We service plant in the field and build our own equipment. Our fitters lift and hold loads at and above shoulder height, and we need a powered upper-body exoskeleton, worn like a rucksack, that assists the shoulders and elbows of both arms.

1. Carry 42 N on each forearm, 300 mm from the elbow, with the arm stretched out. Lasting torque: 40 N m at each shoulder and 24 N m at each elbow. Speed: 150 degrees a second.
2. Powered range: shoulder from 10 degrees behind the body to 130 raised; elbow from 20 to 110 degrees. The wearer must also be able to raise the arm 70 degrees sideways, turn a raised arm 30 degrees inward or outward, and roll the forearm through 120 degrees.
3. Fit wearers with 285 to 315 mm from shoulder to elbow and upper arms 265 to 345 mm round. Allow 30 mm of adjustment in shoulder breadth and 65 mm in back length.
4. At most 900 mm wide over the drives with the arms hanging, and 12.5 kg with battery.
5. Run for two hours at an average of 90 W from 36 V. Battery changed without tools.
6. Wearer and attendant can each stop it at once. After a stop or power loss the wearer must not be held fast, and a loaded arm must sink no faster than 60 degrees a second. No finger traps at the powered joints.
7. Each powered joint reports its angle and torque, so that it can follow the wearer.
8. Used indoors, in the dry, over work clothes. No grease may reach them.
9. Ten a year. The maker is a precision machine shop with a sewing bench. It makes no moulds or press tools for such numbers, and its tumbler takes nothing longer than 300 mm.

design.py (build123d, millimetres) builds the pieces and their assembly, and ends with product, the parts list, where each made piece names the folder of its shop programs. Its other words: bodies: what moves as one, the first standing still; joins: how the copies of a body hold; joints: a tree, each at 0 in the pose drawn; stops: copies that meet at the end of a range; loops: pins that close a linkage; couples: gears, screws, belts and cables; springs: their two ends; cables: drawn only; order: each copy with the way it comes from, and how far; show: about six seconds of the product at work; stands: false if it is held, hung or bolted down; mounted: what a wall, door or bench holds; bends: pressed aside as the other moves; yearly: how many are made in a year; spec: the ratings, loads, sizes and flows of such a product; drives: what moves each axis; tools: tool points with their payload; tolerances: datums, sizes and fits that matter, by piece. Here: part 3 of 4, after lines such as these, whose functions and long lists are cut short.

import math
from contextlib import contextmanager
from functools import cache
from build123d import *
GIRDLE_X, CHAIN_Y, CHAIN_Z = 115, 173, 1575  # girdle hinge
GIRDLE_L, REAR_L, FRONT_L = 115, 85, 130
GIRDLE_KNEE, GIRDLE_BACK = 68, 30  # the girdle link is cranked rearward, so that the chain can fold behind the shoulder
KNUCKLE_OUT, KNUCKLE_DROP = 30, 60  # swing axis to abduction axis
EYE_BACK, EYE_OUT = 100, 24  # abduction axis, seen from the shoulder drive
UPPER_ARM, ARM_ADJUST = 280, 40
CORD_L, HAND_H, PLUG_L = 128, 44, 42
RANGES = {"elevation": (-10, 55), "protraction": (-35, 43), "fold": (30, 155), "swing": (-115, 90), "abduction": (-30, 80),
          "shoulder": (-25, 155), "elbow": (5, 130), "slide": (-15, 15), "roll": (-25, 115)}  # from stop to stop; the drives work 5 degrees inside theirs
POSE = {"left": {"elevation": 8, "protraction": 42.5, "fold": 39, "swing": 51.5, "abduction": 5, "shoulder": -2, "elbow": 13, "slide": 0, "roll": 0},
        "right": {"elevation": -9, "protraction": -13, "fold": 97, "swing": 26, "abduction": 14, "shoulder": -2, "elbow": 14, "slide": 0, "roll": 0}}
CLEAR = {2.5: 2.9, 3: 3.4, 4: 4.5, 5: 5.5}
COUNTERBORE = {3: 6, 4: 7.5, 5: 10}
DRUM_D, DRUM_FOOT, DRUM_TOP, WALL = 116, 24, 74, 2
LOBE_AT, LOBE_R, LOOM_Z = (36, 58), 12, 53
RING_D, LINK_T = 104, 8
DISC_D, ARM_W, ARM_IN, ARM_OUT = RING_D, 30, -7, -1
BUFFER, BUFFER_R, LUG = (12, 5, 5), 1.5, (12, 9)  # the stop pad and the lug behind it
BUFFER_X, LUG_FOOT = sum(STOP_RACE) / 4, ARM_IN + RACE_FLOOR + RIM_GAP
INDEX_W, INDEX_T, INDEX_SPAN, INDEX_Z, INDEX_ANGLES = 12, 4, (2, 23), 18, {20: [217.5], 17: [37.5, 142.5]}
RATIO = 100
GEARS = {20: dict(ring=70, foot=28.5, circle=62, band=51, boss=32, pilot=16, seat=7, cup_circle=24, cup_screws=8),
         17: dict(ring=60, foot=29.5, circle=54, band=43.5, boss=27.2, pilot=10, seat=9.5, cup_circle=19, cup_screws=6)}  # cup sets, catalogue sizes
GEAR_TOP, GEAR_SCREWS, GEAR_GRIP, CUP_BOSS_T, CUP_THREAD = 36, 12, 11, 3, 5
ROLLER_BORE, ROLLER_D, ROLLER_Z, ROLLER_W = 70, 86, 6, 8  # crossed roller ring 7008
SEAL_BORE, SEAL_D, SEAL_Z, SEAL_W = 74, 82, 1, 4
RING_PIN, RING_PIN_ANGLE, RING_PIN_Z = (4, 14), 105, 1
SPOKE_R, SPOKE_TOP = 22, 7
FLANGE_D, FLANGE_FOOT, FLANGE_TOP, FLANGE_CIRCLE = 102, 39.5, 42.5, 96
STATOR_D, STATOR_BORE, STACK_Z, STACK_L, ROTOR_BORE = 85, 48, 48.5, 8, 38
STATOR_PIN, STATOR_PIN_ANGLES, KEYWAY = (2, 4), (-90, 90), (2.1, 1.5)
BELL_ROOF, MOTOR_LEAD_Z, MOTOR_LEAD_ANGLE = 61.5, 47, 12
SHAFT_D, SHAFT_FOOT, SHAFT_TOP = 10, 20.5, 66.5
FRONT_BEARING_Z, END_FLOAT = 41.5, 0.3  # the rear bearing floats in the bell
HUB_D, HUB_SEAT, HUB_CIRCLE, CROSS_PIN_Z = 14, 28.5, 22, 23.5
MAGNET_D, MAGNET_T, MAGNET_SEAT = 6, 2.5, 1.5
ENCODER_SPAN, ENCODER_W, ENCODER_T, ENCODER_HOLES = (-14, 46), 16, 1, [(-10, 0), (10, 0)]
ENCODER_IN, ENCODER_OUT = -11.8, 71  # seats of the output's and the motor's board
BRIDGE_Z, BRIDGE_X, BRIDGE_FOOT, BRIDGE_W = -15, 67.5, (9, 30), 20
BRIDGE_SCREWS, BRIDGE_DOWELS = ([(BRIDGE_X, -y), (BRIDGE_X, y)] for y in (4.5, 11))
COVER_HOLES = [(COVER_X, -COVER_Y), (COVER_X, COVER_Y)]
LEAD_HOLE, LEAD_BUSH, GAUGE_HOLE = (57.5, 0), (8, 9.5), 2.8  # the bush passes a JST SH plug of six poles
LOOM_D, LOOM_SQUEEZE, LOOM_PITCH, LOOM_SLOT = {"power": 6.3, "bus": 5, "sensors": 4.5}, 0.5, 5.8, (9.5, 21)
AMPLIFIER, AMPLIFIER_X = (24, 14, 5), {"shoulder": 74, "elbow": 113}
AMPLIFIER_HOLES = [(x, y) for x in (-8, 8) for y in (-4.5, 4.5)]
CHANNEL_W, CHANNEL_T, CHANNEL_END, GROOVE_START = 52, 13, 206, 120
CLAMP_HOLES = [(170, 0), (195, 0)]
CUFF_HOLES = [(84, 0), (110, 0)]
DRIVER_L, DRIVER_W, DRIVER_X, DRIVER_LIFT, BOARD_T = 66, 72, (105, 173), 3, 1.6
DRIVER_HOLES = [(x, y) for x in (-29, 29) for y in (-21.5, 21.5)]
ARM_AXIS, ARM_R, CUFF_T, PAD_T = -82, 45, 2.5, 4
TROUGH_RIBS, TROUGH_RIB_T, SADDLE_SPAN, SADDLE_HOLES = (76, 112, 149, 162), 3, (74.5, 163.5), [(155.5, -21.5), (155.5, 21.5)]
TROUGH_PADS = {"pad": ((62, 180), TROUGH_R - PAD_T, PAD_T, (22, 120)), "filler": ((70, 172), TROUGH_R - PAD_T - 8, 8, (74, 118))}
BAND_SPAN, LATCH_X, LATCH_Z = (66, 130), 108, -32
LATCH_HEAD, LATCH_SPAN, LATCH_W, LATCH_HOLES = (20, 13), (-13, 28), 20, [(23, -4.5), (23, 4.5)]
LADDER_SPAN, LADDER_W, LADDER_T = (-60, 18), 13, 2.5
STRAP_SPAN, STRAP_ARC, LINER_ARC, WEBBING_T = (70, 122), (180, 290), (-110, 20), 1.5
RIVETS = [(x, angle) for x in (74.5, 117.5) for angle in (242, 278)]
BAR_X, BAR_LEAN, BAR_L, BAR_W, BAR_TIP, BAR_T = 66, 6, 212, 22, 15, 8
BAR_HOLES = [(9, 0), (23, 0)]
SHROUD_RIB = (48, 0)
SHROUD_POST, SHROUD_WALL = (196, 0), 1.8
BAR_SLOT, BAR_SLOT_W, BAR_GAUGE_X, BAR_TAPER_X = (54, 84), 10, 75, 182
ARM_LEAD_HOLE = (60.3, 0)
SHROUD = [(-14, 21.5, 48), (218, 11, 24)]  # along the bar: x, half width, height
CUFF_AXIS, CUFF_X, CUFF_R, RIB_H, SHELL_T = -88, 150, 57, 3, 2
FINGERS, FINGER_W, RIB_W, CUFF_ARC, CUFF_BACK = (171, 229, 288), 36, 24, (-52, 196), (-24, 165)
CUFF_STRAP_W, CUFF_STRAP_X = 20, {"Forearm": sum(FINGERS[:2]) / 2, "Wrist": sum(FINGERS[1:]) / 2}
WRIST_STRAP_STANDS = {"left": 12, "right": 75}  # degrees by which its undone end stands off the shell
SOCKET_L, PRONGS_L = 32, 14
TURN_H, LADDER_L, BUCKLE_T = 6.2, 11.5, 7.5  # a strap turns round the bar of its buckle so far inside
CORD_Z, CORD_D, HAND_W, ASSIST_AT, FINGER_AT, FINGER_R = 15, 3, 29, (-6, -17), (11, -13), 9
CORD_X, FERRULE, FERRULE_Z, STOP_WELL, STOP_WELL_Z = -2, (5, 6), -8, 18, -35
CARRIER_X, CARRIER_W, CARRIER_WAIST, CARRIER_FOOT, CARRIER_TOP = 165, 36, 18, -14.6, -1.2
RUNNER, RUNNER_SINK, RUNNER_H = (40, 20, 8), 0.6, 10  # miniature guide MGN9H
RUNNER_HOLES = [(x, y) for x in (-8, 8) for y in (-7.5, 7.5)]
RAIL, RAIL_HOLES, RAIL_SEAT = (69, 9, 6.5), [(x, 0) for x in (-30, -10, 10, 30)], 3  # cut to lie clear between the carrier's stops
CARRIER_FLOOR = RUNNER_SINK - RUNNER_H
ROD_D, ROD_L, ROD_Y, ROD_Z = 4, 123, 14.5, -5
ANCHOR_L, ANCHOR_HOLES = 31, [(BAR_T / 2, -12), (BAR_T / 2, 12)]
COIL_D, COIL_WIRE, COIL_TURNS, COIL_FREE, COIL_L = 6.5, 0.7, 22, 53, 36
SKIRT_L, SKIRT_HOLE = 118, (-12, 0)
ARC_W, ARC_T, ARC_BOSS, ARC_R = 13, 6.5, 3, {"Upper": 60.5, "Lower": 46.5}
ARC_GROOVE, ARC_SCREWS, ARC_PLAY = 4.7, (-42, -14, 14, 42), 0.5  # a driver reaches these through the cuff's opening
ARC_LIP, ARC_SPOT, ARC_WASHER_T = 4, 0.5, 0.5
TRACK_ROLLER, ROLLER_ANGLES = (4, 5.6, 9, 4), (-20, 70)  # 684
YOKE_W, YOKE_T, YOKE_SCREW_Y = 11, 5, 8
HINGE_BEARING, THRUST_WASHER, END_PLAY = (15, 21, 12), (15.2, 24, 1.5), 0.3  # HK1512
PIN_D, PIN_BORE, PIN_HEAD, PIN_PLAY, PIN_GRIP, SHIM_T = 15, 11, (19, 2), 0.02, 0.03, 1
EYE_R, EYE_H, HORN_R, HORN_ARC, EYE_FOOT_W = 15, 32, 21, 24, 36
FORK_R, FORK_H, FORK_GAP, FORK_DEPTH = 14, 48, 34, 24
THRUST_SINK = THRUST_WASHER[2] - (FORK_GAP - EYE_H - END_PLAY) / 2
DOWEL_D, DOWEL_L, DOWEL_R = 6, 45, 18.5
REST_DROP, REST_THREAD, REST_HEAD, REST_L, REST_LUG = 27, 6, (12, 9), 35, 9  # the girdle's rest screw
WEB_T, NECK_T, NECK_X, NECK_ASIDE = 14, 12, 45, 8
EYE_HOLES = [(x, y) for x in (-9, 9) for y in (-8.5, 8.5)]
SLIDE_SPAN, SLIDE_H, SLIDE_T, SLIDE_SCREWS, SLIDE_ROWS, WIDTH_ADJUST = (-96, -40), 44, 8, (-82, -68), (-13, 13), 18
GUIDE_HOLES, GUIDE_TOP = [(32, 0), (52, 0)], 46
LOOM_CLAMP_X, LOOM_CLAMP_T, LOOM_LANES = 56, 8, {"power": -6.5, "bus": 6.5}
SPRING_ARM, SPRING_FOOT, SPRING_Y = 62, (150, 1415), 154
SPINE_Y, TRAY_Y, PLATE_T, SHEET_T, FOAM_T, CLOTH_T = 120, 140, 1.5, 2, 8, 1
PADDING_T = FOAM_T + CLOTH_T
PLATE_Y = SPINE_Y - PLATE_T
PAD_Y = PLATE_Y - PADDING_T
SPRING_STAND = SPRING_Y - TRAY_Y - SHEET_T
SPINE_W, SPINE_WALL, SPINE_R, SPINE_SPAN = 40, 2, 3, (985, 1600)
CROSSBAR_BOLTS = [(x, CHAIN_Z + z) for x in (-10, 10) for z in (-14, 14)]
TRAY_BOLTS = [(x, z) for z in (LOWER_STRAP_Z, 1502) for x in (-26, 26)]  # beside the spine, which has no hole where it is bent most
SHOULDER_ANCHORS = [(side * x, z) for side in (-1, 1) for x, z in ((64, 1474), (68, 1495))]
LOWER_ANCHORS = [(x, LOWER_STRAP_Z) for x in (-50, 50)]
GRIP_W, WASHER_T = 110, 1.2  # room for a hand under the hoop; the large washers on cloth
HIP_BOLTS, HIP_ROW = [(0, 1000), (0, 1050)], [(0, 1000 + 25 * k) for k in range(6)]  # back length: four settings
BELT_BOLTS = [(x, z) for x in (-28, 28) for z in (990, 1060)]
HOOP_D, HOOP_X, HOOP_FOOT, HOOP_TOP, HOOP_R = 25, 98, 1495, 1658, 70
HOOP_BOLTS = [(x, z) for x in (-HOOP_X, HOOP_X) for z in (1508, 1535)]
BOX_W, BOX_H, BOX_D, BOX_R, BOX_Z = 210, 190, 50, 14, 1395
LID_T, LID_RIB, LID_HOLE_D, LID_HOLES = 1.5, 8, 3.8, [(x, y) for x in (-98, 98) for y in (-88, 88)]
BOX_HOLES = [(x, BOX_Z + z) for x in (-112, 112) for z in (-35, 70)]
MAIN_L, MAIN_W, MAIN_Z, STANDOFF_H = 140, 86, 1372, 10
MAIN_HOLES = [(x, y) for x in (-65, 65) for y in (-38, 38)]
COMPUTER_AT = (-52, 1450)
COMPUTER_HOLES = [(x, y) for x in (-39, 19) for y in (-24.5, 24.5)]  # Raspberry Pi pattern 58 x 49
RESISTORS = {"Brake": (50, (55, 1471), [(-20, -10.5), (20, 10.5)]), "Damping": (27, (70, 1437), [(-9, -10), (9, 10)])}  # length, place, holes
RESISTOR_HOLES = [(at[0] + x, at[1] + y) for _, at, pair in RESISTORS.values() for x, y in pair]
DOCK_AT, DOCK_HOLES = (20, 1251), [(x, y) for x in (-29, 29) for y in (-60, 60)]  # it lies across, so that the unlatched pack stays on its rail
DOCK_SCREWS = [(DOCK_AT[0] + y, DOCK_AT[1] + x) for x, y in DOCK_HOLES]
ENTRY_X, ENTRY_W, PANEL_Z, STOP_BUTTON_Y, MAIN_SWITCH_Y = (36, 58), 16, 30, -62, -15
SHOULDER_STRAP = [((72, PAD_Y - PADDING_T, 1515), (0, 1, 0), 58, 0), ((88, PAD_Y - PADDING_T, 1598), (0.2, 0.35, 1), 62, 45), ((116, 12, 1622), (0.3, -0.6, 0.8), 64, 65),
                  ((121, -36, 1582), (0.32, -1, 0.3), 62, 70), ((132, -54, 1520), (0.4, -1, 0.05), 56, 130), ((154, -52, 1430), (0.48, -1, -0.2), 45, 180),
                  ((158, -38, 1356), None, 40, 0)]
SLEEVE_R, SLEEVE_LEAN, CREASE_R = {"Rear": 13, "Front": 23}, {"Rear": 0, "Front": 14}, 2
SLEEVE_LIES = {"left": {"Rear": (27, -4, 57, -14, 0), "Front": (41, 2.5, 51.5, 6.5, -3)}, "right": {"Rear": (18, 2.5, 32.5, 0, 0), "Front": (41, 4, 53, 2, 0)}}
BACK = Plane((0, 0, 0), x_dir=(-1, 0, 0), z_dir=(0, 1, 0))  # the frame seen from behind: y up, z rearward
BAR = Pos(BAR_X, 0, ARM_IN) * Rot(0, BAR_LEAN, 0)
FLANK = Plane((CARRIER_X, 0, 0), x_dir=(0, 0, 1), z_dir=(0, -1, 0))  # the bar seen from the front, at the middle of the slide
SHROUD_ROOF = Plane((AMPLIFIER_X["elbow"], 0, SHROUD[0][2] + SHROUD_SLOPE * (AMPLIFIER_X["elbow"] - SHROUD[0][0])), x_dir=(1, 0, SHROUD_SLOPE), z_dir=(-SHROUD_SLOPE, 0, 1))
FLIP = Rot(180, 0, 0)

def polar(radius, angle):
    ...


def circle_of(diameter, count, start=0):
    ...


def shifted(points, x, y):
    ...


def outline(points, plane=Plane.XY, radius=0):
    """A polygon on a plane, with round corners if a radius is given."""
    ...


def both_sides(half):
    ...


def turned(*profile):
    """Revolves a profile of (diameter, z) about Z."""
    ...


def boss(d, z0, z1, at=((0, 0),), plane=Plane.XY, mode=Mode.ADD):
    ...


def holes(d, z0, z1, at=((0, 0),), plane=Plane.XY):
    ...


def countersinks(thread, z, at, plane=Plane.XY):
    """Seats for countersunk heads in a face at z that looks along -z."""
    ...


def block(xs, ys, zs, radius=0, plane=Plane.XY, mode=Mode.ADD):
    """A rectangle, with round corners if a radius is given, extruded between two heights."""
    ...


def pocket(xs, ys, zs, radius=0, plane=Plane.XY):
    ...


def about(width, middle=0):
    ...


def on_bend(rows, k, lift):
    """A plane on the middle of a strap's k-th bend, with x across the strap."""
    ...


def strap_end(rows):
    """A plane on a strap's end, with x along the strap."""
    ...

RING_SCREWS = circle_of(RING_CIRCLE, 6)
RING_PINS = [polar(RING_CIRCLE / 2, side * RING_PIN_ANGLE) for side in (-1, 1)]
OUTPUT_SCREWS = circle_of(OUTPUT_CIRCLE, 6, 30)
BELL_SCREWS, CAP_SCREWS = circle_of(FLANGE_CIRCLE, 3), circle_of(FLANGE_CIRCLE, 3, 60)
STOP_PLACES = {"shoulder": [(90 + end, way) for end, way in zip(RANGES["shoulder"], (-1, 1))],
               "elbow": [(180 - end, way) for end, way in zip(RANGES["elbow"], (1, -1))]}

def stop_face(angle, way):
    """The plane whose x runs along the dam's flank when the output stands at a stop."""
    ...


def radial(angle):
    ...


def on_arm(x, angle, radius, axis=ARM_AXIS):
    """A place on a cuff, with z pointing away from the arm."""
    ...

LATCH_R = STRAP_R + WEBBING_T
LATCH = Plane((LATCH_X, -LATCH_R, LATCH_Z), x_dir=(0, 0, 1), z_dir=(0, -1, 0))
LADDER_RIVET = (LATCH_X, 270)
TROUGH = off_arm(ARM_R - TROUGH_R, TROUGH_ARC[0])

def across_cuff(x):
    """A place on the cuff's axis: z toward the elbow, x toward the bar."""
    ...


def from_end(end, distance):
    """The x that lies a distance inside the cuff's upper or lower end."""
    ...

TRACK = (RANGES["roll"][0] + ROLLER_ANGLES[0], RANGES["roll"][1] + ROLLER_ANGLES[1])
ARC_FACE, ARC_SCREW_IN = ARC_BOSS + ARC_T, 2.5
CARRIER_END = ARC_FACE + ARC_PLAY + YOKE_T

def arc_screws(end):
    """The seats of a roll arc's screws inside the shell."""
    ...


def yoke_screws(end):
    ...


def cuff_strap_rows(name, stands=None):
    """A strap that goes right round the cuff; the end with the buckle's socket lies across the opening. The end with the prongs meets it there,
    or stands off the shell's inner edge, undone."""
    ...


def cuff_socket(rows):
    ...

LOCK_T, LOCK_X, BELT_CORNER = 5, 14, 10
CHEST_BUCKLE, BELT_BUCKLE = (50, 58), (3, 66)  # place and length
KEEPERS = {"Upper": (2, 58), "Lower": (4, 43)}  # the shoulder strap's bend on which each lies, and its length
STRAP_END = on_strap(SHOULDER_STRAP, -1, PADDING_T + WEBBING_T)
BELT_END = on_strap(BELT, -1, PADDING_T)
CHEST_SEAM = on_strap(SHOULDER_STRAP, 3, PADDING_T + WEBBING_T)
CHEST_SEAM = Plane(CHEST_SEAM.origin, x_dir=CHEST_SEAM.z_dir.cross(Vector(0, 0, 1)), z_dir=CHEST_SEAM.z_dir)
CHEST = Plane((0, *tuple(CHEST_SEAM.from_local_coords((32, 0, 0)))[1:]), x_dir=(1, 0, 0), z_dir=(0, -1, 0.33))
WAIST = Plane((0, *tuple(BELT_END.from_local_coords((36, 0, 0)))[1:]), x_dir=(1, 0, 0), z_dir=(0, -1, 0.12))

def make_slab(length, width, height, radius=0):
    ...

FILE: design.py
def make_entry_grommet():
    """Sits astride the wall in its notch, and the lid presses it shut round the cable."""
    with BuildPart() as part:
        block(about(ENTRY_W), about(ENTRY_W), (-WALL, 0))
        for zs in ((-WALL - 3, -WALL), (0, 3)):
            block(about(ENTRY_W + 4), (-ENTRY_W / 2, ENTRY_W / 2 + 2), zs)
        holes(LOOM_D["bus"], -10, 10)
    return part.part


def make_circular_spline(size):
    gear = GEARS[size]
    with BuildPart() as part:
        boss(gear["ring"], gear["foot"], GEAR_TOP)
        holes(gear["band"] + 0.2, gear["foot"], GEAR_TOP)
        holes(3.5, gear["foot"], GEAR_TOP, circle_of(gear["circle"], GEAR_SCREWS))
    return part.part


def make_flexspline(size):
    gear = GEARS[size]
    seat, band_d, top = gear["seat"], gear["band"], GEAR_TOP - 0.5
    with BuildPart() as part:
        turned((gear["pilot"], seat), (gear["boss"], seat), (gear["boss"], seat + 2), (band_d - 1.4, seat + 2), (band_d - 1.4, gear["foot"]), (band_d, gear["foot"]),
               (band_d, top), (band_d - 2.4, top), (band_d - 2.4, seat + 2.5), (gear["boss"], seat + 2.5), (gear["boss"], seat + CUP_BOSS_T), (gear["pilot"], seat + CUP_BOSS_T))
        holes(CLEAR[CUP_THREAD], seat, seat + CUP_BOSS_T, circle_of(gear["cup_circle"], gear["cup_screws"]))
    return part.part


def make_wave_generator(size):
    race, top = GEARS[size]["band"] - 2.6, GEAR_TOP - 0.5
    with BuildPart() as part:
        turned((HUB_D, HUB_SEAT), (race, HUB_SEAT), (race, top), (race - 3, top), (race - 3, top - 1), (race - 10, top - 1), (race - 10, top), (HUB_D, top))
        holes(3, HUB_SEAT, top, circle_of(HUB_CIRCLE, 3))
    return part.part


def make_stator():
    low, high, coil = STACK_Z, STACK_Z + STACK_L, (STATOR_BORE + 3, STATOR_D - 4)
    with BuildPart() as part:
        turned((STATOR_BORE, low), (coil[0], low), (coil[0] + 2, low - 4), (coil[1] - 2, low - 4), (coil[1], low), (STATOR_D, low), (STATOR_D, high),
               (coil[1], high), (coil[1] - 2, high + 4), (coil[0] + 2, high + 4), (coil[0], high), (STATOR_BORE, high))
        for angle in STATOR_PIN_ANGLES:
            pocket(about(KEYWAY[0]), (low, high), (STATOR_D / 2 - KEYWAY[1], STATOR_D), plane=radial(angle))
    return part.part


def make_guide_block():
    with BuildPart() as part:
        block(about(RUNNER[0]), about(RUNNER[1]), (-RUNNER[2], 0))
        pocket(about(RAIL[0]), about(RAIL[1] + 0.06), (-RUNNER_H, RAIL[2] - RUNNER_H + 0.3))
        for side in (-1, 1):  # its rows of balls
            boss(1.6, *about(RUNNER[0]), [(side * RAIL[1] / 2, RAIL[2] - RUNNER_H - 2)], Plane.YZ)
        holes(3, -3.5, 0, RUNNER_HOLES)
    return part.part

def make_guide_rail():
    with BuildPart() as part:
        add(make_slab(*RAIL))
        holes(1.66, *about(RAIL[0]), [(side * RAIL[1] / 2, RAIL[2] - 2) for side in (-1, 1)], Plane.YZ)
        holes(3.5, 0, RAIL[2], RAIL_HOLES)
        holes(COUNTERBORE[3], RAIL_SEAT, RAIL[2], RAIL_HOLES)
    return part.part


def make_gas_spring(rod):
    with BuildPart() as part:
        boss(14, -3, 3)
        boss(5.9, 5, 12, plane=Plane.YZ)
        if rod:
            boss(6, 10, 128, plane=Plane.YZ)
        else:
            boss(15, 12, 126, plane=Plane.YZ)
            holes(6.1, 18, 126, plane=Plane.YZ)
        holes(8.1, -3, 3)
    return part.part


def make_ratchet_buckle():
    with BuildPart() as part:
        block(LATCH_SPAN, about(LATCH_W), (0, WALL), 3)
        block(about(-2 * LATCH_SPAN[0]), about(LATCH_W), (0, 6.5), 7)
        block((9, 18), about(LATCH_W - 2), (0, 6.5))
        pocket(about(80), about(LADDER_W + 0.6), (WALL, WALL + LADDER_T + 0.2))
        pocket(about(5), about(LADDER_W - 4), (WALL, 7))
        holes(CLEAR[3], 0, WALL, LATCH_HOLES)
        countersinks(3, -WALL, LATCH_HOLES, Plane(FLIP))
    return part.part


def make_latch_button():
    """The buckle's sprung pawl, which a press lifts out of the tongue's teeth; its pivot and spring are left off"""
    with BuildPart() as part:
        with BuildSketch(Plane.XY.offset(6.5)):
            SlotOverall(*LATCH_HEAD)
        extrude(amount=4)
        fillet(part.edges().group_by(Axis.Z)[-1], 3)
        top = WALL + LADDER_T
        extrude(outline([(0, top - 1), (0, 6.5), (-2, 6.5), (-2, top)], Plane.XZ), LADDER_W / 2 - 2.5, both=True)
    return part.part


def make_ratchet_tongue():
    with BuildPart() as part:
        block(LADDER_SPAN, about(LADDER_W), (0, LADDER_T), 6)
        for x in range(-27, 15, 3):
            extrude(outline([(x, LADDER_T - 1), (x, LADDER_T), (x - 2, LADDER_T)], Plane.XZ), LADDER_W / 2 - 2, both=True, mode=Mode.SUBTRACT)
        holes(3.2, 0, LADDER_T, [(ARM_AXIS - LATCH_Z, 0)])
    return part.part


def make_buckle_socket():
    """The female half of a side release buckle; its mouth is toward +x."""
    wide = CUFF_STRAP_W + 7
    with BuildPart() as part:
        block((0, SOCKET_L), about(wide), (0, 8), 3)
        pocket((9, SOCKET_L), about(wide - 3), (1.5, 6.5))
        for side in (-1, 1):
            holes(13, 0, 8, [(17, side * (wide / 2 + 2))])
            pocket((17, 23), about(6, side * wide / 2), (0, 8))
        pocket(about(3, 4.5), about(CUFF_STRAP_W + 1), (0, 8), 1)
    return part.part


def ladder(plane, webbing):
    """The end of a buckle that holds a strap by friction: the strap comes in along x, turns round the bar, and is pressed on itself by the nose."""
    pocket((3.5, LADDER_L + 0.4), about(webbing + 2), (0, BUCKLE_T), plane=plane)
    pocket((-1, LADDER_L), about(webbing + 2), (0, TURN_H - WEBBING_T + 0.1), plane=plane)
    boss(TURN_H - 2 * WEBBING_T, *about(webbing + 3), [(LADDER_L - TURN_H / 2, TURN_H / 2 - WEBBING_T + 0.02)], Plane(plane.location * Plane.XZ.location))


def make_buckle_prongs():
    """The male half, in whose ladder the strap is drawn tight."""
    wide = CUFF_STRAP_W + 7
    with BuildPart() as part:
        block((0, PRONGS_L), about(wide), (0, BUCKLE_T), 2)
        ladder(Plane.XY, CUFF_STRAP_W)
        block((PRONGS_L, 33), about(4), (1.6, 6.4))
        for side in (-1, 1):
            prong = [(PRONGS_L, 9), (35, 8), (33, 11.3), (23.1, 12.7), (23.1, 11), (PRONGS_L, 11)]
            extrude(outline([(x, side * y) for x, y in prong], Plane.XY.offset(1.6)), 4.8, dir=(0, 0, 1))
    return part.part


def make_buckle(webbing, length, ladders):
    """A side release buckle, which is adjusted at one end or at both; its two halves are drawn closed, as one"""
    wide = webbing + 10
    with BuildPart() as part:
        block(about(length), about(wide), (0, BUCKLE_T), 4)
        chamfer(part.edges().group_by(Axis.Z)[-1], 1)
        holes(16, 0, BUCKLE_T, [(5, side * (wide / 2 + 3)) for side in (-1, 1)])
        for k in range(ladders):
            ladder(Plane(Rot(0, 0, 180 * k) * Pos(-length / 2, 0)), webbing)
        if ladders == 1:
            pocket(about(3.5, length / 2 - 5), about(webbing + 1), (0, BUCKLE_T), 1)
        pocket(about(0.8, 18 - length / 2), about(wide), (5, BUCKLE_T))
    return part.part


def make_strap_lock():
    """The shoulder webbing is sewn to its foot, and the lower strap is drawn through its ladder."""
    with BuildPart() as part:
        block((0, 30), about(33), (0, BUCKLE_T), 3)
        block((15, 30), about(25), (-WEBBING_T, 0))
        pocket((19, 25), about(26), (-WEBBING_T, BUCKLE_T), 1.5)
        ladder(Plane.XY, 25)
    return part.part


def make_ladder_lock(webbing, height):
    """A high one has a way for the strap's tail."""
    with BuildPart() as part:
        block(about(30), about(webbing + 8), (0, height), 3)
        for x in (-7, 4):
            pocket(about(6, x), about(webbing + 1), (0, height), 1.5)
        if height > LOCK_T:
            pocket(about(32), about(webbing + 3), about(WEBBING_T + 0.6, TURN_H - 1.5 * WEBBING_T))
    return part.part


def make_main_switch():
    with BuildPart() as part:
        block(about(19), about(12.7), (-11, 0))
        block(about(21), about(15), (0, 2), 1)
        block(about(7.8), about(4.8), (-17, -11))
        extrude(outline(both_sides([(9, -8), (10.1, -3), (9.5, -WALL)]), Plane.XZ), 3, both=True)  # catches
        extrude(outline([(-8, 2), (8, 2), (8, 5), (-8, 3)], Plane.XZ), 5, both=True)
    return part.part


def make_computer():
    with BuildPart() as part:
        block(about(85), about(56), (0, BOARD_T), 3)
        for y in (-19, -1, 18):
            block((25, 43), about(15, y), (BOARD_T, 16))
        block(about(15, -12), about(15, 4), (BOARD_T, 9))
        block((-34, 14), about(5, -24.5), (BOARD_T, 10))
        holes(2.7, 0, BOARD_T, COMPUTER_HOLES)
    return part.part


def make_resistor(name):
    length, _, feet = RESISTORS[name]
    with BuildPart() as part:
        block(about(length), about(28), (0, 2), 2)
        block(about(length), about(13), (2, 14))
        holes(3.2, 0, 2, feet)
    return part.part


def make_battery_dock():
    """The pack is drawn off sideways while its button is pressed; it is drawn latched, in the frame's body"""
    with BuildPart() as part:
        block(about(74), (-72, 82), (0, 8), 4)
        block(about(74), (70, 82), (8, 36), 4)
        extrude(outline([(-15, 8), (15, 8), (20, 13), (-20, 13)], Plane.XZ.offset(-70)), 130, dir=(0, -1, 0))
        holes(4, 0, 8, DOCK_HOLES)
    return part.part


def make_battery():
    with BuildPart() as part:
        block(about(76), (-125, 70), (8.1, 56), 8)
        chamfer(part.edges().group_by(Axis.Z)[-1], 4)
        extrude(outline([(-15.2, 8), (15.2, 8), (20.3, 13.1), (-20.3, 13.1)], Plane.XZ.offset(-70)), 131, dir=(0, -1, 0), mode=Mode.SUBTRACT)
        block(about(26), about(16, 50), (56, 58), 4)  # release button
    return part.part


# ---------------------------------------------------------------- putting it together

PLACES, BODIES, JOINS, JOINTS, STOPS, LOOPS, COUPLES, DRIVES, TOOLS, BENDS, SPRINGS, CABLES = {}, {"frame": []}, [], [], [], [], [], [], [], [], [], []
ORDER = [[]]
UP, DOWN = (0, 0, 1), (0, 0, -1)


def listed(vector):
    return [round(v, 4) for v in vector]


class Fitter:
    """Places copies and notes their bodies, joins and order. Places are given for the left side; the right is their mirror image."""

    def __init__(self, side="left"):
        self.side, self.hand = side, 1 if side == "left" else -1

    def body(self, name):
        return name if name == "frame" else f"{self.side} {name}"

    def point(self, place, at=(0, 0, 0)):
        x, y, z = (place * Pos(*at)).position
        return Vector(self.hand * x, y, z - lowest())

    def way(self, place, way):
        return self.point(place, way) - self.point(place)

    def copy(self, piece, body, place, flat=False):
        """A piece is its own mirror image about XZ, or, if flat, about XY; "*" in a name stands for the side of one that is neither."""
        piece = piece.replace("*", self.side)
        placed = Plane(self.point(place), x_dir=self.way(place, (1, 0, 0)), z_dir=self.way(place, UP)).location
        PLACES.setdefault(piece, []).append(placed * FLIP if flat and self.hand < 0 else placed)
        BODIES.setdefault(self.body(body), []).append(name := f"{piece}-{len(PLACES[piece])}")
        return name

    def named(self, body, start):
        return [name for name in BODIES[self.body(body)] if name.startswith(start)]

    def step(self, names, place, way, travel):
        ORDER[-1].append({"put": names, "in_place": way} if isinstance(way, str) else {"put": names, "from": listed(self.way(place, way)), "travel": travel})

    def put(self, piece, body, place, way=UP, travel=60, flat=False, **joins):
        name = self.copy(piece, body, place, flat)
        self.step([name], place, way, travel)
        JOINS.extend([name, other, how] for how, others in joins.items() for other in ([others] if isinstance(others, str) else others))
        return name

    def pattern(self, piece, body, place, points, z, way=UP, travel=35, **joins):
        """Screws and the like, which come in along their axes."""
        names = [self.copy(piece, body, place * Pos(x, y, z) * (FLIP if way == DOWN else Pos())) for x, y in points]
        self.step(names, place, way, travel)
        JOINS.extend([name, other, how] for name in names for how, other in joins.items())
        return names

    def bearing(self, kind, inner_body, outer_body, place, way, travel=40):
        rings = [self.copy(f"{kind} inner ring", inner_body, place), self.copy(f"{kind} outer ring", outer_body, place)]
        self.step(rings, place, way, travel)
        return rings

    @contextmanager
    def group(self, name, place, way, travel=80):
        ORDER.append([])
        yield
        steps = ORDER.pop()
        ORDER[-1].append({"group": f"{self.side} {name}", "steps": steps})
        self.step([f"@{self.side} {name}"], place, way, travel)

    def joint(self, name, on, moves, place, axis, kind="hinge", **more):
        if name in RANGES:
            more["range"] = [end - POSE[self.side][name] for end in RANGES[name]]
        if name in FIRST:
            more["after"] = {f"{self.side} {other}": value - POSE[self.side][other] for other, value in FIRST[name].items()}
        JOINTS.append({"name": f"{self.side} {name}", "type": kind, "on": self.body(on), "moves": self.body(moves), "at": listed(self.point(place)),
                       "axis": list(self.way(place, axis) * (self.hand if kind == "hinge" else 1)), **more})

    def stops(self, name, *pairs):
        STOPS.extend({"joint": f"{self.side} {name}", "at": end - POSE[self.side][name], "between": list(pair)} for end, pair in zip(RANGES[name], pairs))

    def cable(self, d, *runs, finish="black rubber"):
        """runs: a body, its frame, and the points (each with its direction, if given) that the cable passes there."""
        through = []
        for body, place, *points in runs:
            for p in points:
                through.append([self.body(body), listed(self.point(place, p[:3])), *([listed(self.way(place, p[3:]))] if p[3:] else [])])
        CABLES.append({"d": d, "finish": finish, "through": through})


FIRST = {"elevation": {"abduction": 60, "roll": 60}, "protraction": {"abduction": 60, "fold": 40, "swing": 20, "roll": 60},
         "fold": {"abduction": 70, "protraction": -30, "swing": 0, "roll": 60}, "swing": {"abduction": 45, "elevation": 10, "protraction": -15, "fold": 50},
         "abduction": {"elevation": 45}, "slide": {"abduction": 30}, "roll": {"abduction": 30}}
# Loose cloth, and the pieces of the next bodies that press it aside toward the ends of the ranges
PRESSED = {("front link", "Front sleeve"): {"girdle": ("Girdle link", "Thrust washer", "Hinge bearing"), "rear link": ("Rear", "Stop dowel", "Hinge pin", "Shim", "Circlip"),
                                            "knuckle": ("Knuckle", "Stop dowel", "Sleeve boot"), "upper arm": "Shoulder cap", "spring cylinder": "Gas spring"},
           ("front link", "Front link tape"): {"rear link": "Rear"},
           ("rear link", ("Rear sleeve", "Rear link tape")): {"girdle": "Girdle link", "front link": "Front chain link"},
           ("knuckle", "Sleeve boot"): {"front link": "Front chain link"},
           ("cuff", "Wrist strap right"): {"forearm": "Forearm", "carrier": "Cuff carrier"}}
RATINGS = {"shoulder": (20, 40, 80), "elbow": (17, 24, 54)}  # gear size, rated and peak torque in N m

# Screws in metal threads get thread locker unless they have a lock nut, and the faces round a gear's grease get liquid sealant; neither is drawn
# The wearer's fit is set with screws, and has no joint: upper arm 40, shoulder width 18 a side, back length 75, girdle rest -10 to 10 degrees


def fit_encoder(fit, place):
    fit.put("Encoder board", "upper arm", place)
    fit.pattern("Encoder screw", "upper arm", place, ENCODER_HOLES, ENCODER_T, travel=60)


def fit_drive(fit, joint, at, out_at, out):
    """A drive, whose housing rides on the upper arm at "at" and whose output belongs to the body "out"."""
    (size, rated, peak), kind, arm, rotor = RATINGS[joint], joint.capitalize(), "upper arm", f"{joint} rotor"
    gear = GEARS[size]
    housing = fit.put(f"{kind} housing", arm, at)
    with fit.group(f"{joint} output", at, DOWN):
        ring = fit.put("Output ring", out, out_at)
        inner, outer = fit.bearing("Output bearing", out, arm, at * Pos(0, 0, ROLLER_Z), DOWN)
        plate = fit.put(f"{kind} sensing plate", out, out_at, DOWN)
        for angle in (45, 135):
            fit.put("Strain gauge bridge", out, out_at * Rot(0, 0, angle) * Pos(SPOKE_R, 0, SPOKE_TOP), glue=plate)
        cup = fit.put(f"{kind} flexspline", out, out_at)
        fit.pattern("Cup screw", out, out_at, circle_of(gear["cup_circle"], gear["cup_screws"]), gear["seat"] + CUP_BOSS_T)
    with fit.group(f"{joint} link", at, DOWN):
        link = fit.put(f"{kind} link *", arm, at)
        fit.put("Lip seal", arm, at * Pos(0, 0, SEAL_Z), press=link)
        fit.put("Lead bush", arm, at * Pos(*LEAD_HOLE), glue=link)
    fit.pattern("Ring pin", arm, at, RING_PINS, RING_PIN_Z + RING_PIN[1], DOWN, press=housing)
    fit.pattern("Screw M3x10", arm, at, RING_SCREWS, 4, DOWN)
    pads = [fit.put(f"{kind} stop buffer", arm, at * stop_face(angle, way).location * Pos(BUFFER_X, way * BUFFER[1] / 2, LUG_FOOT), DOWN, glue=link)
            for angle, way in STOP_PLACES[joint]]
    for index in (at * Rot(0, 0, angle) for angle in INDEX_ANGLES[size]):
        fit.put("Index block", arm, index, (1, 0, 0))
        fit.put("Index screw", arm, index * Pos(RING_D / 2 + INDEX_T, 0, INDEX_Z) * Rot(0, 90, 0))
    lever = fit.put(f"{kind} arm", out, out_at, DOWN)
    fit.pattern("Output screw", out, out_at, OUTPUT_SCREWS, ARM_IN, DOWN)
    fit.put("Encoder magnet", out, out_at * Pos(0, 0, ARM_IN + MAGNET_SEAT - MAGNET_T), DOWN, glue=lever)
    fit.put("Gauge lead grommet", out, out_at * Pos(SPOKE_R, 0, -2.5), DOWN, press=lever)
    fit.stops(joint, *[(lever, pad) for pad in pads])
    with fit.group(f"{joint} bridge", at, DOWN):
        bridge = fit.put("Encoder bridge", arm, at)
        fit.pattern("Bridge dowel", arm, at, BRIDGE_DOWELS, BRIDGE_Z, press=bridge)
        fit_encoder(fit, at * Pos(0, 0, ENCODER_IN))
    fit.pattern("Screw M3x14", arm, at, BRIDGE_SCREWS, ARM_IN, DOWN)
    fit.put(f"{kind} circular spline", arm, at)
    with fit.group(f"{joint} rotor", at, UP):
        flange = fit.put(f"{kind} motor flange", arm, at)
        front = fit.bearing("Motor bearing", rotor, arm, at * Pos(0, 0, FRONT_BEARING_Z), UP)
        with fit.group(f"{joint} shaft", at, UP):
            shaft = fit.put("Rotor shaft", rotor, at)
            magnets = fit.put("Motor rotor", rotor, at * Pos(0, 0, STACK_Z), DOWN, glue=shaft)
            rear = fit.bearing("Motor bearing", rotor, arm, at * Pos(0, 0, BELL_ROOF), UP)
            fit.put("Encoder magnet", rotor, at * Pos(0, 0, SHAFT_TOP - 1.5), glue=shaft)
        with fit.group(f"{joint} generator", at, DOWN):
            hub = fit.put("Generator hub", rotor, at)
            generator = fit.put(f"{kind} wave generator", rotor, at)
            fit.pattern("Screw M3x8", rotor, at, circle_of(HUB_CIRCLE, 3), HUB_SEAT - 2, DOWN)
        fit.put("Cross pin", rotor, at * Pos(0, -HUB_D / 2, CROSS_PIN_Z) * Rot(-90, 0, 0), press=hub)
    fit.pattern("Gear screw", arm, at, circle_of(gear["circle"], GEAR_SCREWS), gear["foot"] + GEAR_GRIP)  # class 12.9 at 2 N m, on dry faces
    with fit.group(f"{joint} stator", at, UP):
        bell = fit.put("Motor bell", arm, at)
        stator = fit.put("Motor stator", arm, at, DOWN, glue=bell)
        for angle in STATOR_PIN_ANGLES:
            fit.put("Stator pin", arm, at * radial(angle).location * Pos(0, STACK_Z + STACK_L / 2, STATOR_D / 2 - KEYWAY[1]), travel=10, press=bell)
    fit.pattern("Thread-locked bell screw", arm, at, BELL_SCREWS, FLANGE_TOP + WALL)
    with fit.group(f"{joint} cap", at, UP):
        cap = fit.put("Shoulder cap *" if joint == "shoulder" else "Elbow cap", arm, at)
        if joint == "shoulder":
            fit.put("Loom grommet", arm, at * Pos(LOBE_AT[0], LOBE_AT[1] + 4, LOOM_Z) * Rot(-90, 0, 0), DOWN, 30, press=cap)
        fit.pattern("Encoder insert", arm, at, ENCODER_HOLES, ENCODER_OUT, DOWN, 60, press=cap)
        fit_encoder(fit, at * Pos(0, 0, ENCODER_OUT) * FLIP)
    fit.pattern("Cap screw", arm, at, CAP_SCREWS, FLANGE_FOOT + 30)
    JOINS.extend([a, b, "press"] for a, b in ((front[0], shaft), (rear[0], shaft), (front[1], flange)))
    JOINS.extend([a, b, "glue"] for a, b in ((inner, ring), (outer, housing)))  # retaining compound: the thin roller rings bear no press
    fit.joint(rotor, arm, rotor, at, UP if joint == "shoulder" else DOWN)
    COUPLES.append({"follows": fit.body(rotor), "drive": fit.body(joint), "ratio": -RATIO, "between": [generator, cup], "unit": True})
    DRIVES.append({"joint": fit.body(joint), "by": [stator, magnets], "rated": rated, "peak": peak, "speed": 150, "brake": False})
    return link, lever


def fit_covers(fit, f):
    """Both arm covers, one pushed into the other, go on when the leads are plugged in."""
    covers = (("Upper arm cover", f["upper arm"], CHANNEL_T, "Screw M3x20"), ("Lower arm cover", f["elbow"], LINK_T, "Screw M3x14"))
    with fit.group("arm covers", f["upper arm"], UP):
        for piece, at, seat, _ in covers:
            cover = fit.put(piece, "upper arm", at, (-1, 0, 0))
            fit.pattern("Insert", "upper arm", at, COVER_HOLES, seat, DOWN, press=cover)
    for _, at, _, screw in covers:
        fit.pattern(screw, "upper arm", at, COVER_HOLES, 0, DOWN)


def fit_upper_cuff(fit, at):
    arm, latch = "upper arm", at * LATCH.location
    cuff = fit.put("Upper cuff *", arm, at, DOWN)
    fit.pattern("Insert", arm, latch, LATCH_HOLES, 0, press=cuff)
    fit.pattern("Wave washer", arm, at, CUFF_HOLES, -6, DOWN, 50)
    fit.pattern("Screw M5x16", arm, at, CUFF_HOLES, -6.5, DOWN, 50)
    fit.pattern("Washer M4", arm, at, SADDLE_HOLES, -6, DOWN, 55)
    fit.pattern("Screw M4x16", arm, at, SADDLE_HOLES, -6.8, DOWN, 55)
    # The pads are on hook-and-loop tape, and the filler is taken out for arms over 300 round
    fit.put("Upper cuff liner", arm, at * on_arm(0, sum(LINER_ARC) / 2, 0), (-1, 0, 0), 120, glue=cuff)
    under = cuff
    for name, (*_, arc) in TROUGH_PADS.items():
        under = fit.put(f"Trough {name}", arm, at * Pos(0, TROUGH[0]) * on_arm(0, sum(arc) / 2, 0, TROUGH[1]), (1, 0, 0), 140, glue=under)
    fit.put("Upper cuff strap *", arm, at, "threaded", tie=cuff)
    fit.put("Cuff latch *", arm, at, (0, -1, 0))
    for x, angle in RIVETS:
        fit.put("Rivet", arm, at * on_arm(x, angle, LATCH_R + WALL))
    fit.step([fit.copy("Ratchet buckle", arm, latch), fit.copy("Latch button", arm, latch), fit.copy("Ratchet tongue", arm, latch * Pos(0, 0, WALL))], latch, UP, 40)
    fit.pattern("Buckle screw", arm, latch, LATCH_HOLES, WALL)
    fit.put("Tongue rivet", arm, at * on_arm(*LADDER_RIVET, LATCH_R + WALL + LADDER_T))


def fit_carrier(fit, at):
    """The cuff floats along the forearm on a ball guide, which takes its twist, between two springs."""
    bar, flank, sled = at * BAR * Pos(CARRIER_X, 0), at * BAR * FLANK.location, "carrier"
    rod, rollers = bar * Pos(0, -ROD_Y, ROD_Z) * Rot(0, 90, 0), []
    with fit.group("carrier", bar, DOWN, 30):
        carrier = fit.put("Cuff carrier", sled, at * BAR)
        runner = fit.copy("Guide block", "forearm", bar * Pos(0, 0, RUNNER_SINK))
        fit.step([fit.copy("Guide rail", sled, bar * Pos(0, 0, CARRIER_FLOOR)), runner], bar, UP, 30)
        for end in RANGES["slide"]:
            fit.pattern("Screw M3x8", sled, bar, [hole for hole in RAIL_HOLES if hole[0] * end < 0], CARRIER_FLOOR + RAIL_SEAT)
            ORDER[-1][-1]["aside"] = {runner: listed(fit.way(bar, (end, 0, 0)))}
        fit.put("Spring block", "forearm", flank)
        for coil in (place * Pos(0, 0, ANCHOR_L / 2) for place in (rod, rod * FLIP)):
            spring = fit.put("Slide spring", "forearm", coil, (-1, 0, 0), 20)
            SPRINGS.append({"copy": spring, "from": [fit.body("forearm"), listed(fit.point(coil))], "to": [fit.body(sled), listed(fit.point(coil, (0, 0, COIL_L)))]})
        fit.put("Spring rod", sled, rod * Pos(0, 0, -ROD_L / 2), travel=ROD_L + 5)
        for end, way in zip(ARC_R, (1, -1)):
            middle = at * across_cuff(from_end(end, CARRIER_END - YOKE_T / 2))
            with fit.group(f"{end.lower()} yoke", middle, (0, 0, way), 20):
                yoke = fit.put(f"{end} roll yoke", sled, middle, flat=True)
                for axle in (middle * Pos(*polar(ARC_R[end], angle)) * Rot(90 - 90 * way, 0, 0) for angle in ROLLER_ANGLES):
                    pin = fit.put("Roller pin", sled, axle * Pos(0, 0, -YOKE_T / 2), travel=15, press=yoke)
                    inner, outer = fit.bearing("Roller", sled, sled, axle * Pos(0, 0, YOKE_T / 2 + ARC_PLAY), UP, 15)
                    JOINS.append([inner, pin, "press"])
                    rollers.append(outer)
            fit.pattern("Yoke screw", sled, middle, yoke_screws(end), way * YOKE_T / 2, (0, 0, way), 15)
    fit.pattern("Screw M3x10", "forearm", bar, RUNNER_HOLES, BAR_T)
    fit.pattern("Spring block screw", "forearm", flank, ANCHOR_HOLES, CARRIER_W / 2)
    fit.joint("slide", "forearm", sled, bar * Pos(0, 0, ROD_Z), (1, 0, 0), "slide", holds_by="load")
    fit.stops("slide", *[(runner, carrier)] * 2)
    TOOLS.append({"on": carrier, "at": listed(fit.point(bar, (65, 0, -12))), "payload_kg": 4.2})
    return rollers[:2]


def fit_forearm_cuff(fit, at, rollers):
    cuff, arcs, flank = fit.put("Forearm cuff *", "cuff", at, DOWN), [], at * BAR * FLANK.location
    for end, turn in zip(ARC_R, (Pos(), FLIP)):
        arcs.append(fit.put(f"{end} roll arc", "cuff", at * across_cuff(from_end(end, ARC_FACE)) * Rot(0, 0, sum(TRACK) / 2) * turn, travel=12))
        for seat in arc_screws(end):
            fit.put("Arc washer", "cuff", at * seat * FLIP, travel=15)
            fit.put("Arc screw", "cuff", at * seat * FLIP * Pos(0, 0, ARC_WASHER_T), travel=15)  # 0.2 N m
    fit.put("Carrier skirt", "carrier", flank, travel=20)
    fit.pattern("Skirt screw", "carrier", flank, [SKIRT_HOLE], CARRIER_W / 2 + WALL)
    middle = at * on_arm(0, sum(CUFF_ARC) / 2, 0, CUFF_AXIS) * Pos(0, 0, -CUFF_AXIS)
    pads = [fit.put(f"{which} cuff pad", "cuff", middle, (-1, 0, 0), 60, glue=cuff) for which in ("Lower", "Middle", "Upper")]  # on hook-and-loop tape
    fit.put("Cuff lining", "cuff", at * on_arm(0, 75, 0, CUFF_AXIS) * Pos(0, 0, -CUFF_AXIS), (-1, 0, 0), 60, sew=pads)
    for name, stands in (("Forearm", None), ("Wrist", WRIST_STRAP_STANDS[fit.side])):
        rows = cuff_strap_rows(name, stands)
        buckle = at * cuff_socket(rows)
        socket = fit.put("Cuff buckle socket", "cuff", buckle, travel=15)
        if stands:
            prongs = fit.put("Cuff buckle prongs", "cuff", at * strap_end(rows).location * Pos(-LADDER_L, 0, WEBBING_T), (1, 0, 0), 15)
        else:
            prongs = fit.put("Cuff buckle prongs", "cuff", buckle * Pos(SOCKET_L + PRONGS_L, 0) * Rot(0, 0, 180), (-1, 0, 0), 25, snap=socket)
        fit.put(f"{name} strap *", "cuff", at, "threaded", glue=cuff, sew=socket, tie=prongs)
    fit.joint("roll", "carrier", "cuff", at * Pos(FINGERS[1], 0, CUFF_AXIS), (1, 0, 0), holds_by="load")
    fit.stops("roll", *[(roller, arcs[0]) for roller in rollers])


def fit_forearm(fit, at, tip):
    bar, arm = at * BAR, "forearm"
    with fit.group("forearm bar", bar, DOWN):
        beam = fit.put("Forearm bar", arm, bar)
        for side in (-1, 1):
            fit.put("Strain gauge bridge", arm, bar * Pos(BAR_GAUGE_X, side * BAR_SLOT_W / 2, BAR_T / 2) * Rot(90 * side, 0, 0), (0, side, 0), 15, glue=beam)
        rollers = fit_carrier(fit, at)
    fit.pattern("Button screw M5x16", arm, bar, BAR_HOLES, 0, DOWN)
    with fit.group("forearm cover", at, UP, 100):
        cover = fit.put("Forearm cover", arm, bar)
        fit.pattern("Insert", arm, bar, [SHROUD_RIB], BAR_T, DOWN, press=cover)
        fit.put("Bridge amplifier", arm, bar * SHROUD_ROOF.offset(-SHROUD_WALL).location * FLIP)
        fit.pattern("Amplifier screw", arm, bar * SHROUD_ROOF.location, AMPLIFIER_HOLES, 0)
        fit.put("Hand cord plug", arm, tip, glue=cover)
    fit.pattern("Screw M3x10", arm, bar, [SHROUD_RIB], BAR_T / 2, DOWN)
    fit.pattern("Screw M3x20", arm, bar, [SHROUD_POST], SHROUD[1][2] - 2)
    fit_forearm_cuff(fit, at, rollers)


def fit_bearings(fit, at, eye, body):
    """Fills a link's eye from both ends: a needle bearing, pressed flush, and a thrust washer that is stuck into its recess."""
    for end in (side * Pos(0, 0, EYE_H / 2 - THRUST_SINK) for side in (at, at * FLIP)):
        fit.put("Hinge bearing", body, end * Pos(0, 0, -HINGE_BEARING[2]), travel=15, press=eye)
        fit.put("Thrust washer", body, end, travel=10, glue=eye)


def fit_pin(fit, joint, at, eye, fork, fork_body, rest=None):
    """Closes a hinge with its pin, shim and circlip, and the stop dowel, which lies toward x and is pressed flush with the far face."""
    head = at * FLIP if joint == "swing" else at  # the arm hangs in the way of a pin from below
    pin = fit.put("Hinge pin", fork_body, head * Pos(0, 0, -FORK_H / 2), DOWN, press=fork)
    fit.put("Shim", fork_body, head * Pos(0, 0, FORK_H / 2), travel=12)
    fit.put("Circlip", fork_body, head * Pos(0, 0, FORK_H / 2 + SHIM_T + 0.05), travel=12, snap=pin)
    dowel = fit.put("Stop dowel", fork_body, at * Pos(DOWEL_R, 0, -FORK_H / 2), travel=50, press=fork)
    fit.stops(joint, (eye, rest or dowel), (eye, dowel))


def frames(pose):
    """Each link's frame on the left side, in a pose."""
    f = {"slide": Pos(GIRDLE_X, CHAIN_Y, CHAIN_Z)}
    f["girdle"] = f["slide"] * Rot(0, -pose["elevation"], 0)
    f["rear link"] = f["girdle"] * Pos(GIRDLE_L, GIRDLE_BACK) * Rot(0, 0, -pose["protraction"])
    f["front link"] = f["rear link"] * Pos(REAR_L, 0) * Rot(0, 0, -pose["fold"])
    f["swing"] = f["front link"] * Pos(FRONT_L, 0) * Rot(0, 0, -pose["swing"])
    f["knuckle"] = f["swing"] * Rot(0, 0, 90) * Pos(KNUCKLE_OUT, 0, -KNUCKLE_DROP)
    f["eye"] = f["knuckle"] * Rot(0, -pose["abduction"], 0)
    f["shoulder arm"] = f["eye"] * Pos(-EYE_OUT, -EYE_BACK) * Rot(0, 90, 0) * Rot(0, 0, 90)
    f["upper arm"] = f["shoulder arm"] * Rot(0, 0, -90 - pose["shoulder"])
    f["elbow"] = f["upper arm"] * Pos(UPPER_ARM, 0) * Rot(0, 0, 180)
    f["forearm"] = f["elbow"] * Rot(0, 0, 180 - pose["elbow"])
    f["tip"] = f["forearm"] * BAR * Pos(SHROUD[1][0], 0, CORD_Z) * Rot(0, 90, 0)
    f["outlet"] = Pos((f["tip"] * Pos(0, 0, PLUG_L)).position)
    return f


@cache
def lowest():
    """Heights are those on a standing wearer; the whole is set down until the lower hand piece is at z = 0."""
    return frames(POSE["right"])["outlet"].position.Z - CORD_L - HAND_H


def fit_arm(fit, f):
    upper, arm = f["upper arm"], "upper arm"
    link, lever = fit_drive(fit, "shoulder", upper, f["shoulder arm"], "shoulder arm")
    fit.put("Bridge amplifier", "shoulder arm", f["shoulder arm"] * Pos(AMPLIFIER_X["shoulder"], 0, ARM_IN) * FLIP, glue=lever)
    fit.put("Board guard", arm, upper)
    for x in DRIVER_X:
        board = upper * Pos(x, 0, CHANNEL_T)
        fit.put("Thermal pad", arm, board, glue=link)  # sticks by its own tack
        fit.put("Driver board", arm, board * Pos(0, 0, DRIVER_LIFT))
        fit.pattern("Board screw", arm, board, DRIVER_HOLES, DRIVER_LIFT + BOARD_T)
    with fit.group("elbow half", upper, (1, 0, 0), 120):
        _, lever = fit_drive(fit, "elbow", f["elbow"], f["forearm"], "forearm")
        fit.put("Lead bush", "forearm", f["forearm"] * Pos(*ARM_LEAD_HOLE, ARM_IN), DOWN, glue=lever)
        fit_forearm(fit, f["forearm"], f["tip"])
    fit.pattern("Washer M5", arm, upper, CLAMP_HOLES, 0, DOWN, 20)
    fit.pattern("Length clamp screw", arm, upper, CLAMP_HOLES, -1, DOWN, 20)
    fit_covers(fit, f)
    hinge = f["knuckle"] * Rot(90, 0, 0) * Rot(0, 0, 90)
    with fit.group("knuckle", f["eye"], (1, 0, 0)):
        eye = fit.put("Abduction eye", "shoulder arm", f["eye"] * Rot(90, 0, 0), flat=True)
        fit_bearings(fit, hinge, eye, "shoulder arm")
        knuckle = fit.put("Knuckle *", "knuckle", f["knuckle"])
        fit_pin(fit, "abduction", hinge, eye, knuckle, "knuckle")
    fit.pattern("Button screw M5x12", "shoulder arm", f["shoulder arm"], shifted(EYE_HOLES, EYE_BACK, 0), ARM_IN, DOWN)
    fit_upper_cuff(fit, upper)
    return knuckle

def fit_gas_spring(fit, f):
    foot, head = Vector(SPRING_FOOT[0], SPRING_Y, SPRING_FOOT[1]), (f["girdle"] * Pos(SPRING_ARM, SPRING_Y - CHAIN_Y)).position
    low, high = Plane(foot, x_dir=head - foot, z_dir=(0, 1, 0)).location, Plane(head, x_dir=foot - head, z_dir=(0, -1, 0)).location
    with fit.group("gas spring", low, (-1, 0, 0), 60):
        fit.step([fit.copy("Gas spring rod", "spring rod", low), fit.copy("Gas spring cylinder", "spring cylinder", high)], low, UP, 20)
        for end, body in ((low, "frame"), (high, "girdle")):
            fit.put("Spring bush", body, end * Pos(0, 0, -SPRING_STAND), DOWN, 20)
    for end, body in ((low, "frame"), (high, "girdle")):
        fit.put("Button screw M5x25", body, end * Pos(0, 0, 3.2), travel=28)
    fit.put("Nut M5", "frame", low * Pos(0, 0, -SPRING_STAND - SHEET_T) * FLIP, travel=10)
    fit.joint("spring foot", "frame", "spring rod", low, UP)
    fit.joint("spring stroke", "spring rod", "spring cylinder", low, (1, 0, 0), "slide")
    LOOPS.append({"between": [fit.body("spring cylinder"), fit.body("girdle")], "at": listed(fit.point(high)), "axis": [0, 1, 0]})


def fit_sleeves(fit, f, links, knuckle):
    for name, link in (("Front", links[2]), ("Rear", links[1])):
        body, (taped, shift, height, tilt, turn) = f"{name.lower()} link", SLEEVE_LIES[fit.side][name]
        tape = fit.put(f"{name} link tape", body, f[body] * Rot(0, 0, turn) * Pos(taped, 0) * Rot(0, 0, 90), DOWN, 30, glue=link)
        fit.put(f"{name} sleeve *", body, f[body] * Rot(0, 0, turn) * Rot(SLEEVE_LEAN[name], 0, 0) * Pos(shift, 0, height) * Rot(0, tilt, 0), "wound", glue=tape)
    fit.put("Sleeve boot *", "knuckle", f["knuckle"], "wound", glue=knuckle)


def fit_side(side):
    fit, f = Fitter(side), frames(POSE[side])
    for name, on, moves, place, axis in (("elevation", "frame", "girdle", "girdle", (0, -1, 0)), ("protraction", "girdle", "rear link", "rear link", DOWN),
                                         ("fold", "rear link", "front link", "front link", DOWN), ("swing", "front link", "knuckle", "swing", DOWN),
                                         ("abduction", "knuckle", "shoulder arm", "eye", (0, -1, 0))):
        spring = [f"Gas spring {half}-{1 + (side == 'right')}" for half in ("rod", "cylinder")]
        # No hinge of the chain keeps a setting: all follow the wearer's arm, and the gas spring only balances the arm's weight
        fit.joint(name, on, moves, f[place], axis, holds_by=spring if name == "elevation" else "load")
    fit.joint("shoulder", "shoulder arm", "upper arm", f["upper arm"], DOWN)
    fit.joint("elbow", "upper arm", "forearm", f["forearm"], DOWN)
    slide_at = f["slide"] * Rot(-90, 0, 0)
    with fit.group("girdle", slide_at, UP):
        eye = fit.put("Girdle link *", "girdle", f["girdle"])
        fit_bearings(fit, slide_at, eye, "girdle")
        # What the gas spring doesn't balance goes into the frame by the rest screw, which is set to the wearer's shoulder; it is drawn at its lowest
        with fit.group("width slide", slide_at, (-1, 0, 0), 60):
            slide, along = fit.put("Width slide *", "frame", slide_at), slide_at * Pos(0, REST_DROP) * Rot(0, 90, 0)
            rest = fit.put("Rest screw", "frame", along * Pos(0, 0, REST_DROP * math.tan(math.radians(RANGES["elevation"][0]))))
            fit.put("Jam nut", "frame", along * Pos(0, 0, -FORK_DEPTH - REST_LUG) * FLIP, travel=20)
        fit_pin(fit, "elevation", slide_at * Rot(0, 0, 180), eye, slide, "frame", rest=rest)
        fit.put("Girdle cover", "girdle", f["girdle"])
        fit.pattern("Screw M3x10", "girdle", f["girdle"], GUIDE_HOLES, EYE_H / 2 + 3, travel=45)
    for piece, lift in (("Washer M5", 0), ("Screw M5x16", 1)):
        fit.pattern(piece, "frame", slide_at, [(x, y) for x in SLIDE_SCREWS for y in SLIDE_ROWS], SLIDE_T - FORK_H / 2 + lift)
    eye_body, links = "girdle", [eye]
    for joint, body, piece in (("protraction", "rear link", "Rear chain link"), ("fold", "front link", "Front chain link")):
        fit_bearings(fit, f[body], eye, eye_body)
        fork = fit.put(piece, body, f[body], (1, 0, 0), flat=True)
        fit_pin(fit, joint, f[body], eye, fork, body)
        eye, eye_body, links = fork, body, [*links, fork]
    fit_bearings(fit, f["swing"], eye, eye_body)
    with fit.group("arm", f["swing"], (*polar(1, 75), 0), 40):
        knuckle = fit_arm(fit, f)
    fit_pin(fit, "swing", f["swing"], eye, knuckle, "knuckle")
    fit_gas_spring(fit, f)
    clamp_at = f["front link"] * Plane((LOOM_CLAMP_X, NECK_T / 2, 0), x_dir=(-fit.hand, 0, 0), z_dir=(0, 1, 0)).location
    fit.put("Loom clamp", "front link", clamp_at, travel=15)
    fit.put("Screw M3x16", "front link", clamp_at * Pos(0, 0, LOOM_CLAMP_T), travel=25)
    fit_sleeves(fit, f, links, knuckle)
    BENDS.extend([cloth, piece] for loose, others in PRESSED.items() for cloth in fit.named(*loose) for other in others.items() for piece in fit.named(*other))
    hand = f["outlet"] * Pos(0, 0, -CORD_L) * Rot(0, 0, -35 if side == "left" else 45)
    with fit.group("hand piece", hand, DOWN):
        piece = fit.put("Hand piece *", "hand piece", hand)
        fit.put("Cord ferrule", "hand piece", hand * Pos(CORD_X, 0, FERRULE_Z - FERRULE[1]), DOWN, glue=piece)
        fit.put("Assist button", "hand piece", hand * Pos(ASSIST_AT[0], -6.5, ASSIST_AT[1]) * Rot(90, 0, 0), glue=piece)
        fit.put("Hand stop button", "hand piece", hand * Pos(CORD_X, 0, STOP_WELL_Z) * FLIP, glue=piece)
    fit.joint("hand cord", "forearm", "hand piece", f["outlet"], DOWN, "cord", range=[-20, 0])  # the cord's length is fixed; it goes slack when the hand takes the piece
    cord_end = STOP_WELL_Z + 12
    fit.cable(CORD_D, ("forearm", f["tip"], (0, 0, PLUG_L, *UP)), ("hand piece", hand, (CORD_X, 0, 0, *DOWN), (CORD_X, 0, cord_end, *DOWN)))
    for x, finish in zip(about(1.2, ASSIST_AT[0]), ("red rubber", "black rubber")):  # from the cord's end, two of its six cores go on to the assist button
        fit.cable(1, ("hand piece", hand, (x, -1, cord_end, *UP), (x, -6.5, ASSIST_AT[1], 0, -1, 0)), finish=finish)
    lay_loom(fit, f)
    lay_leads(fit, f)


def clamp_webbing(fit, bolts):
    """Bolts a strap's webbing to the back plate under large washers."""
    fit.pattern("Belt washer", "frame", BACK.location, bolts, PLATE_Y - WEBBING_T, DOWN)
    fit.pattern("Button screw M5x12", "frame", BACK.location, bolts, PLATE_Y - WEBBING_T - WASHER_T, DOWN)
    fit.pattern("Nut M5", "frame", BACK.location, bolts, SPINE_Y, travel=10)


def fit_back():
    fit, frame = Fitter(), "frame"
    layer = lambda y: BACK.offset(y).location
    plate, tray, floor = layer(PLATE_Y), layer(TRAY_Y), layer(TRAY_Y + SHEET_T)
    fit.put("Spine", frame, layer(SPINE_Y))
    fit.put("Spine core", frame, layer(SPINE_Y) * Pos(0, CHAIN_Z), (0, 1, 0), 90)
    fit.pattern("Crush sleeve", frame, layer(SPINE_Y), HIP_BOLTS, SPINE_WALL)
    fit.put("Back plate", frame, plate, DOWN)
    fit.put("Crossbar", frame, tray * Pos(0, CHAIN_Z))
    fit.pattern("Button screw M5x30", frame, plate, CROSSBAR_BOLTS, 0, DOWN)
    fit.put("Hoop", frame, layer(SPINE_Y))
    for x in (-HOOP_X, HOOP_X):
        fit.put("Hoop plug", frame, Pos(x, SPINE_Y + HOOP_D / 2, HOOP_FOOT), DOWN)
    fit.pattern("Button screw M5x35", frame, plate, HOOP_BOLTS, 0, DOWN, 40)
    fit.pattern("Nut M5", frame, layer(SPINE_Y), HOOP_BOLTS, HOOP_D)
    fit.put("Hip plate", frame, plate, DOWN)
    fit.pattern("Button screw M5x30", frame, plate, HIP_BOLTS, 0, DOWN)
    fit.pattern("Nut M5", frame, tray, HIP_BOLTS, 0)
    fit_harness()
    fit.pattern("Belt washer", frame, plate, TRAY_BOLTS[:2], -WEBBING_T, DOWN)
    fit.pattern("Button screw M5x35", frame, plate, TRAY_BOLTS[:2], -WEBBING_T - WASHER_T, DOWN, 40)
    fit.pattern("Button screw M5x35", frame, plate, TRAY_BOLTS[2:], 0, DOWN, 40)
    fit.pattern("Tray spacer", frame, layer(SPINE_Y), TRAY_BOLTS, 0)
    posts = shifted(MAIN_HOLES, 0, MAIN_Z) + shifted(COMPUTER_HOLES, *COMPUTER_AT)
    with fit.group("tray", tray, UP):
        sheet = fit.put("Tray", frame, tray)
        fit.pattern("Standoff", frame, tray, posts, 0, press=sheet)
        fit.pattern("Clinch nut", frame, tray, BOX_HOLES, 0, DOWN, press=sheet)
        dock = floor * Pos(*DOCK_AT) * Rot(0, 0, -90)
        fit.step([fit.copy("Battery dock", frame, dock), fit.copy("Battery", frame, dock)], dock, UP, 60)
        fit.pattern("Dock screw", frame, tray, DOCK_SCREWS, 0, DOWN)
        for name, (_, place, _) in RESISTORS.items():
            fit.put(f"{name} resistor", frame, floor * Pos(*place))
        fit.pattern("Screw M3x10", frame, floor, RESISTOR_HOLES, 2)
        fit.pattern("Nut M3", frame, tray, RESISTOR_HOLES, 0, DOWN)
    fit.pattern("Nut M5", frame, floor, TRAY_BOLTS, 0)
    fit.put("Main board", frame, tray * Pos(0, MAIN_Z, STANDOFF_H))
    fit.put("Computer", frame, tray * Pos(*COMPUTER_AT, STANDOFF_H))
    fit.pattern("Board screw", frame, tray, posts, STANDOFF_H + BOARD_T)
    at = floor * Pos(0, BOX_Z)
    with fit.group("back box", at, UP):
        box = fit.put("Back box", frame, at)
        fit.pattern("Insert", frame, at, LID_HOLES, BOX_D, press=box)
        for side in (-1, 1):
            panel = at * Pos(side * BOX_W / 2, STOP_BUTTON_Y, PANEL_Z) * Rot(0, 90 * side, 0)
            fit.put("Stop button", frame, panel)
            fit.put("Stop button nut", frame, panel * Pos(0, 0, -WALL) * FLIP, travel=30)
        fit.put("Main switch", frame, at * Plane.YZ.location * Pos(MAIN_SWITCH_Y, PANEL_Z, BOX_W / 2), snap=box)
    fit.pattern("Button screw M4x10", frame, floor, BOX_HOLES, 5)
    for x in (side * x for side in (-1, 1) for x in ENTRY_X):
        fit.put("Entry grommet", frame, at * Pos(x, BOX_H / 2, BOX_D - ENTRY_W / 2) * Rot(-90, 0, 0), (0, -1, 0), 25)
    fit.put("Box lid", frame, at * Pos(0, 0, BOX_D))
    fit.pattern("Lid screw", frame, at, LID_HOLES, BOX_D + LID_T)


def fit_harness():
    fit, frame, here = Fitter(), "frame", Pos()
    foam = fit.put("Back pad", frame, BACK.offset(PAD_Y + CLOTH_T).location, DOWN, glue="Back plate-1")
    pad = fit.put("Back pad facing", frame, BACK.offset(PAD_Y).location, DOWN, glue=foam)
    belt = fit.put("Hip belt", frame, here, (0, -1, 0))
    fit.pattern("Belt washer", frame, BACK.location, BELT_BOLTS, PLATE_Y - CLOTH_T, DOWN)
    fit.pattern("Button screw M5x12", frame, BACK.location, BELT_BOLTS, PLATE_Y - CLOTH_T - WASHER_T, DOWN)
    fit.pattern("Nut M5", frame, BACK.location, BELT_BOLTS, SPINE_Y, travel=12)
    fit.put("Hip belt foam", frame, here, "wound", glue=belt)
    chest = fit.put("Chest buckle", frame, CHEST.location * Pos(CHEST_BUCKLE[0], 0, WEBBING_T))
    waist = fit.put("Belt buckle", frame, WAIST.location * Pos(BELT_BUCKLE[0], 0, WEBBING_T))
    for side, piece, join in (("left", "Chest strap tab", "sew"), ("right", "Chest strap", "tie")):
        half = Fitter(side)
        padded = half.put("Shoulder strap *", frame, here, (0, -1, 0), sew=pad)
        half.put("Shoulder foam *", frame, here, "wound", glue=padded)
        webbing = half.put("Shoulder webbing *", frame, here, "wound", sew=padded)
        for name, (bend, _) in KEEPERS.items():
            half.put(f"{name} strap keeper", frame, on_bend(SHOULDER_STRAP, bend, PADDING_T + WEBBING_T).location, sew=webbing)
        lock = half.put("Strap ladder lock", frame, STRAP_END.location * Pos(LOCK_X, 0, WEBBING_T) * Rot(0, 0, 180), sew=webbing)
        half.put("Lower strap *", frame, here, "threaded", tie=lock)
        across = half.put(piece, frame, here, "threaded", sew=webbing)
        JOINS.append([across, chest, join])
        half.put("Chest slider", frame, CHEST_SEAM.offset(WEBBING_T).location, sew=across)
        keeper = half.put("Belt ladder lock", frame, BELT_END.location * Pos(-10, 0, WEBBING_T))
        half.put("Belt webbing *", frame, here, "threaded", sew=[belt, keeper], tie=waist)
    clamp_webbing(fit, SHOULDER_ANCHORS + LOWER_ANCHORS)
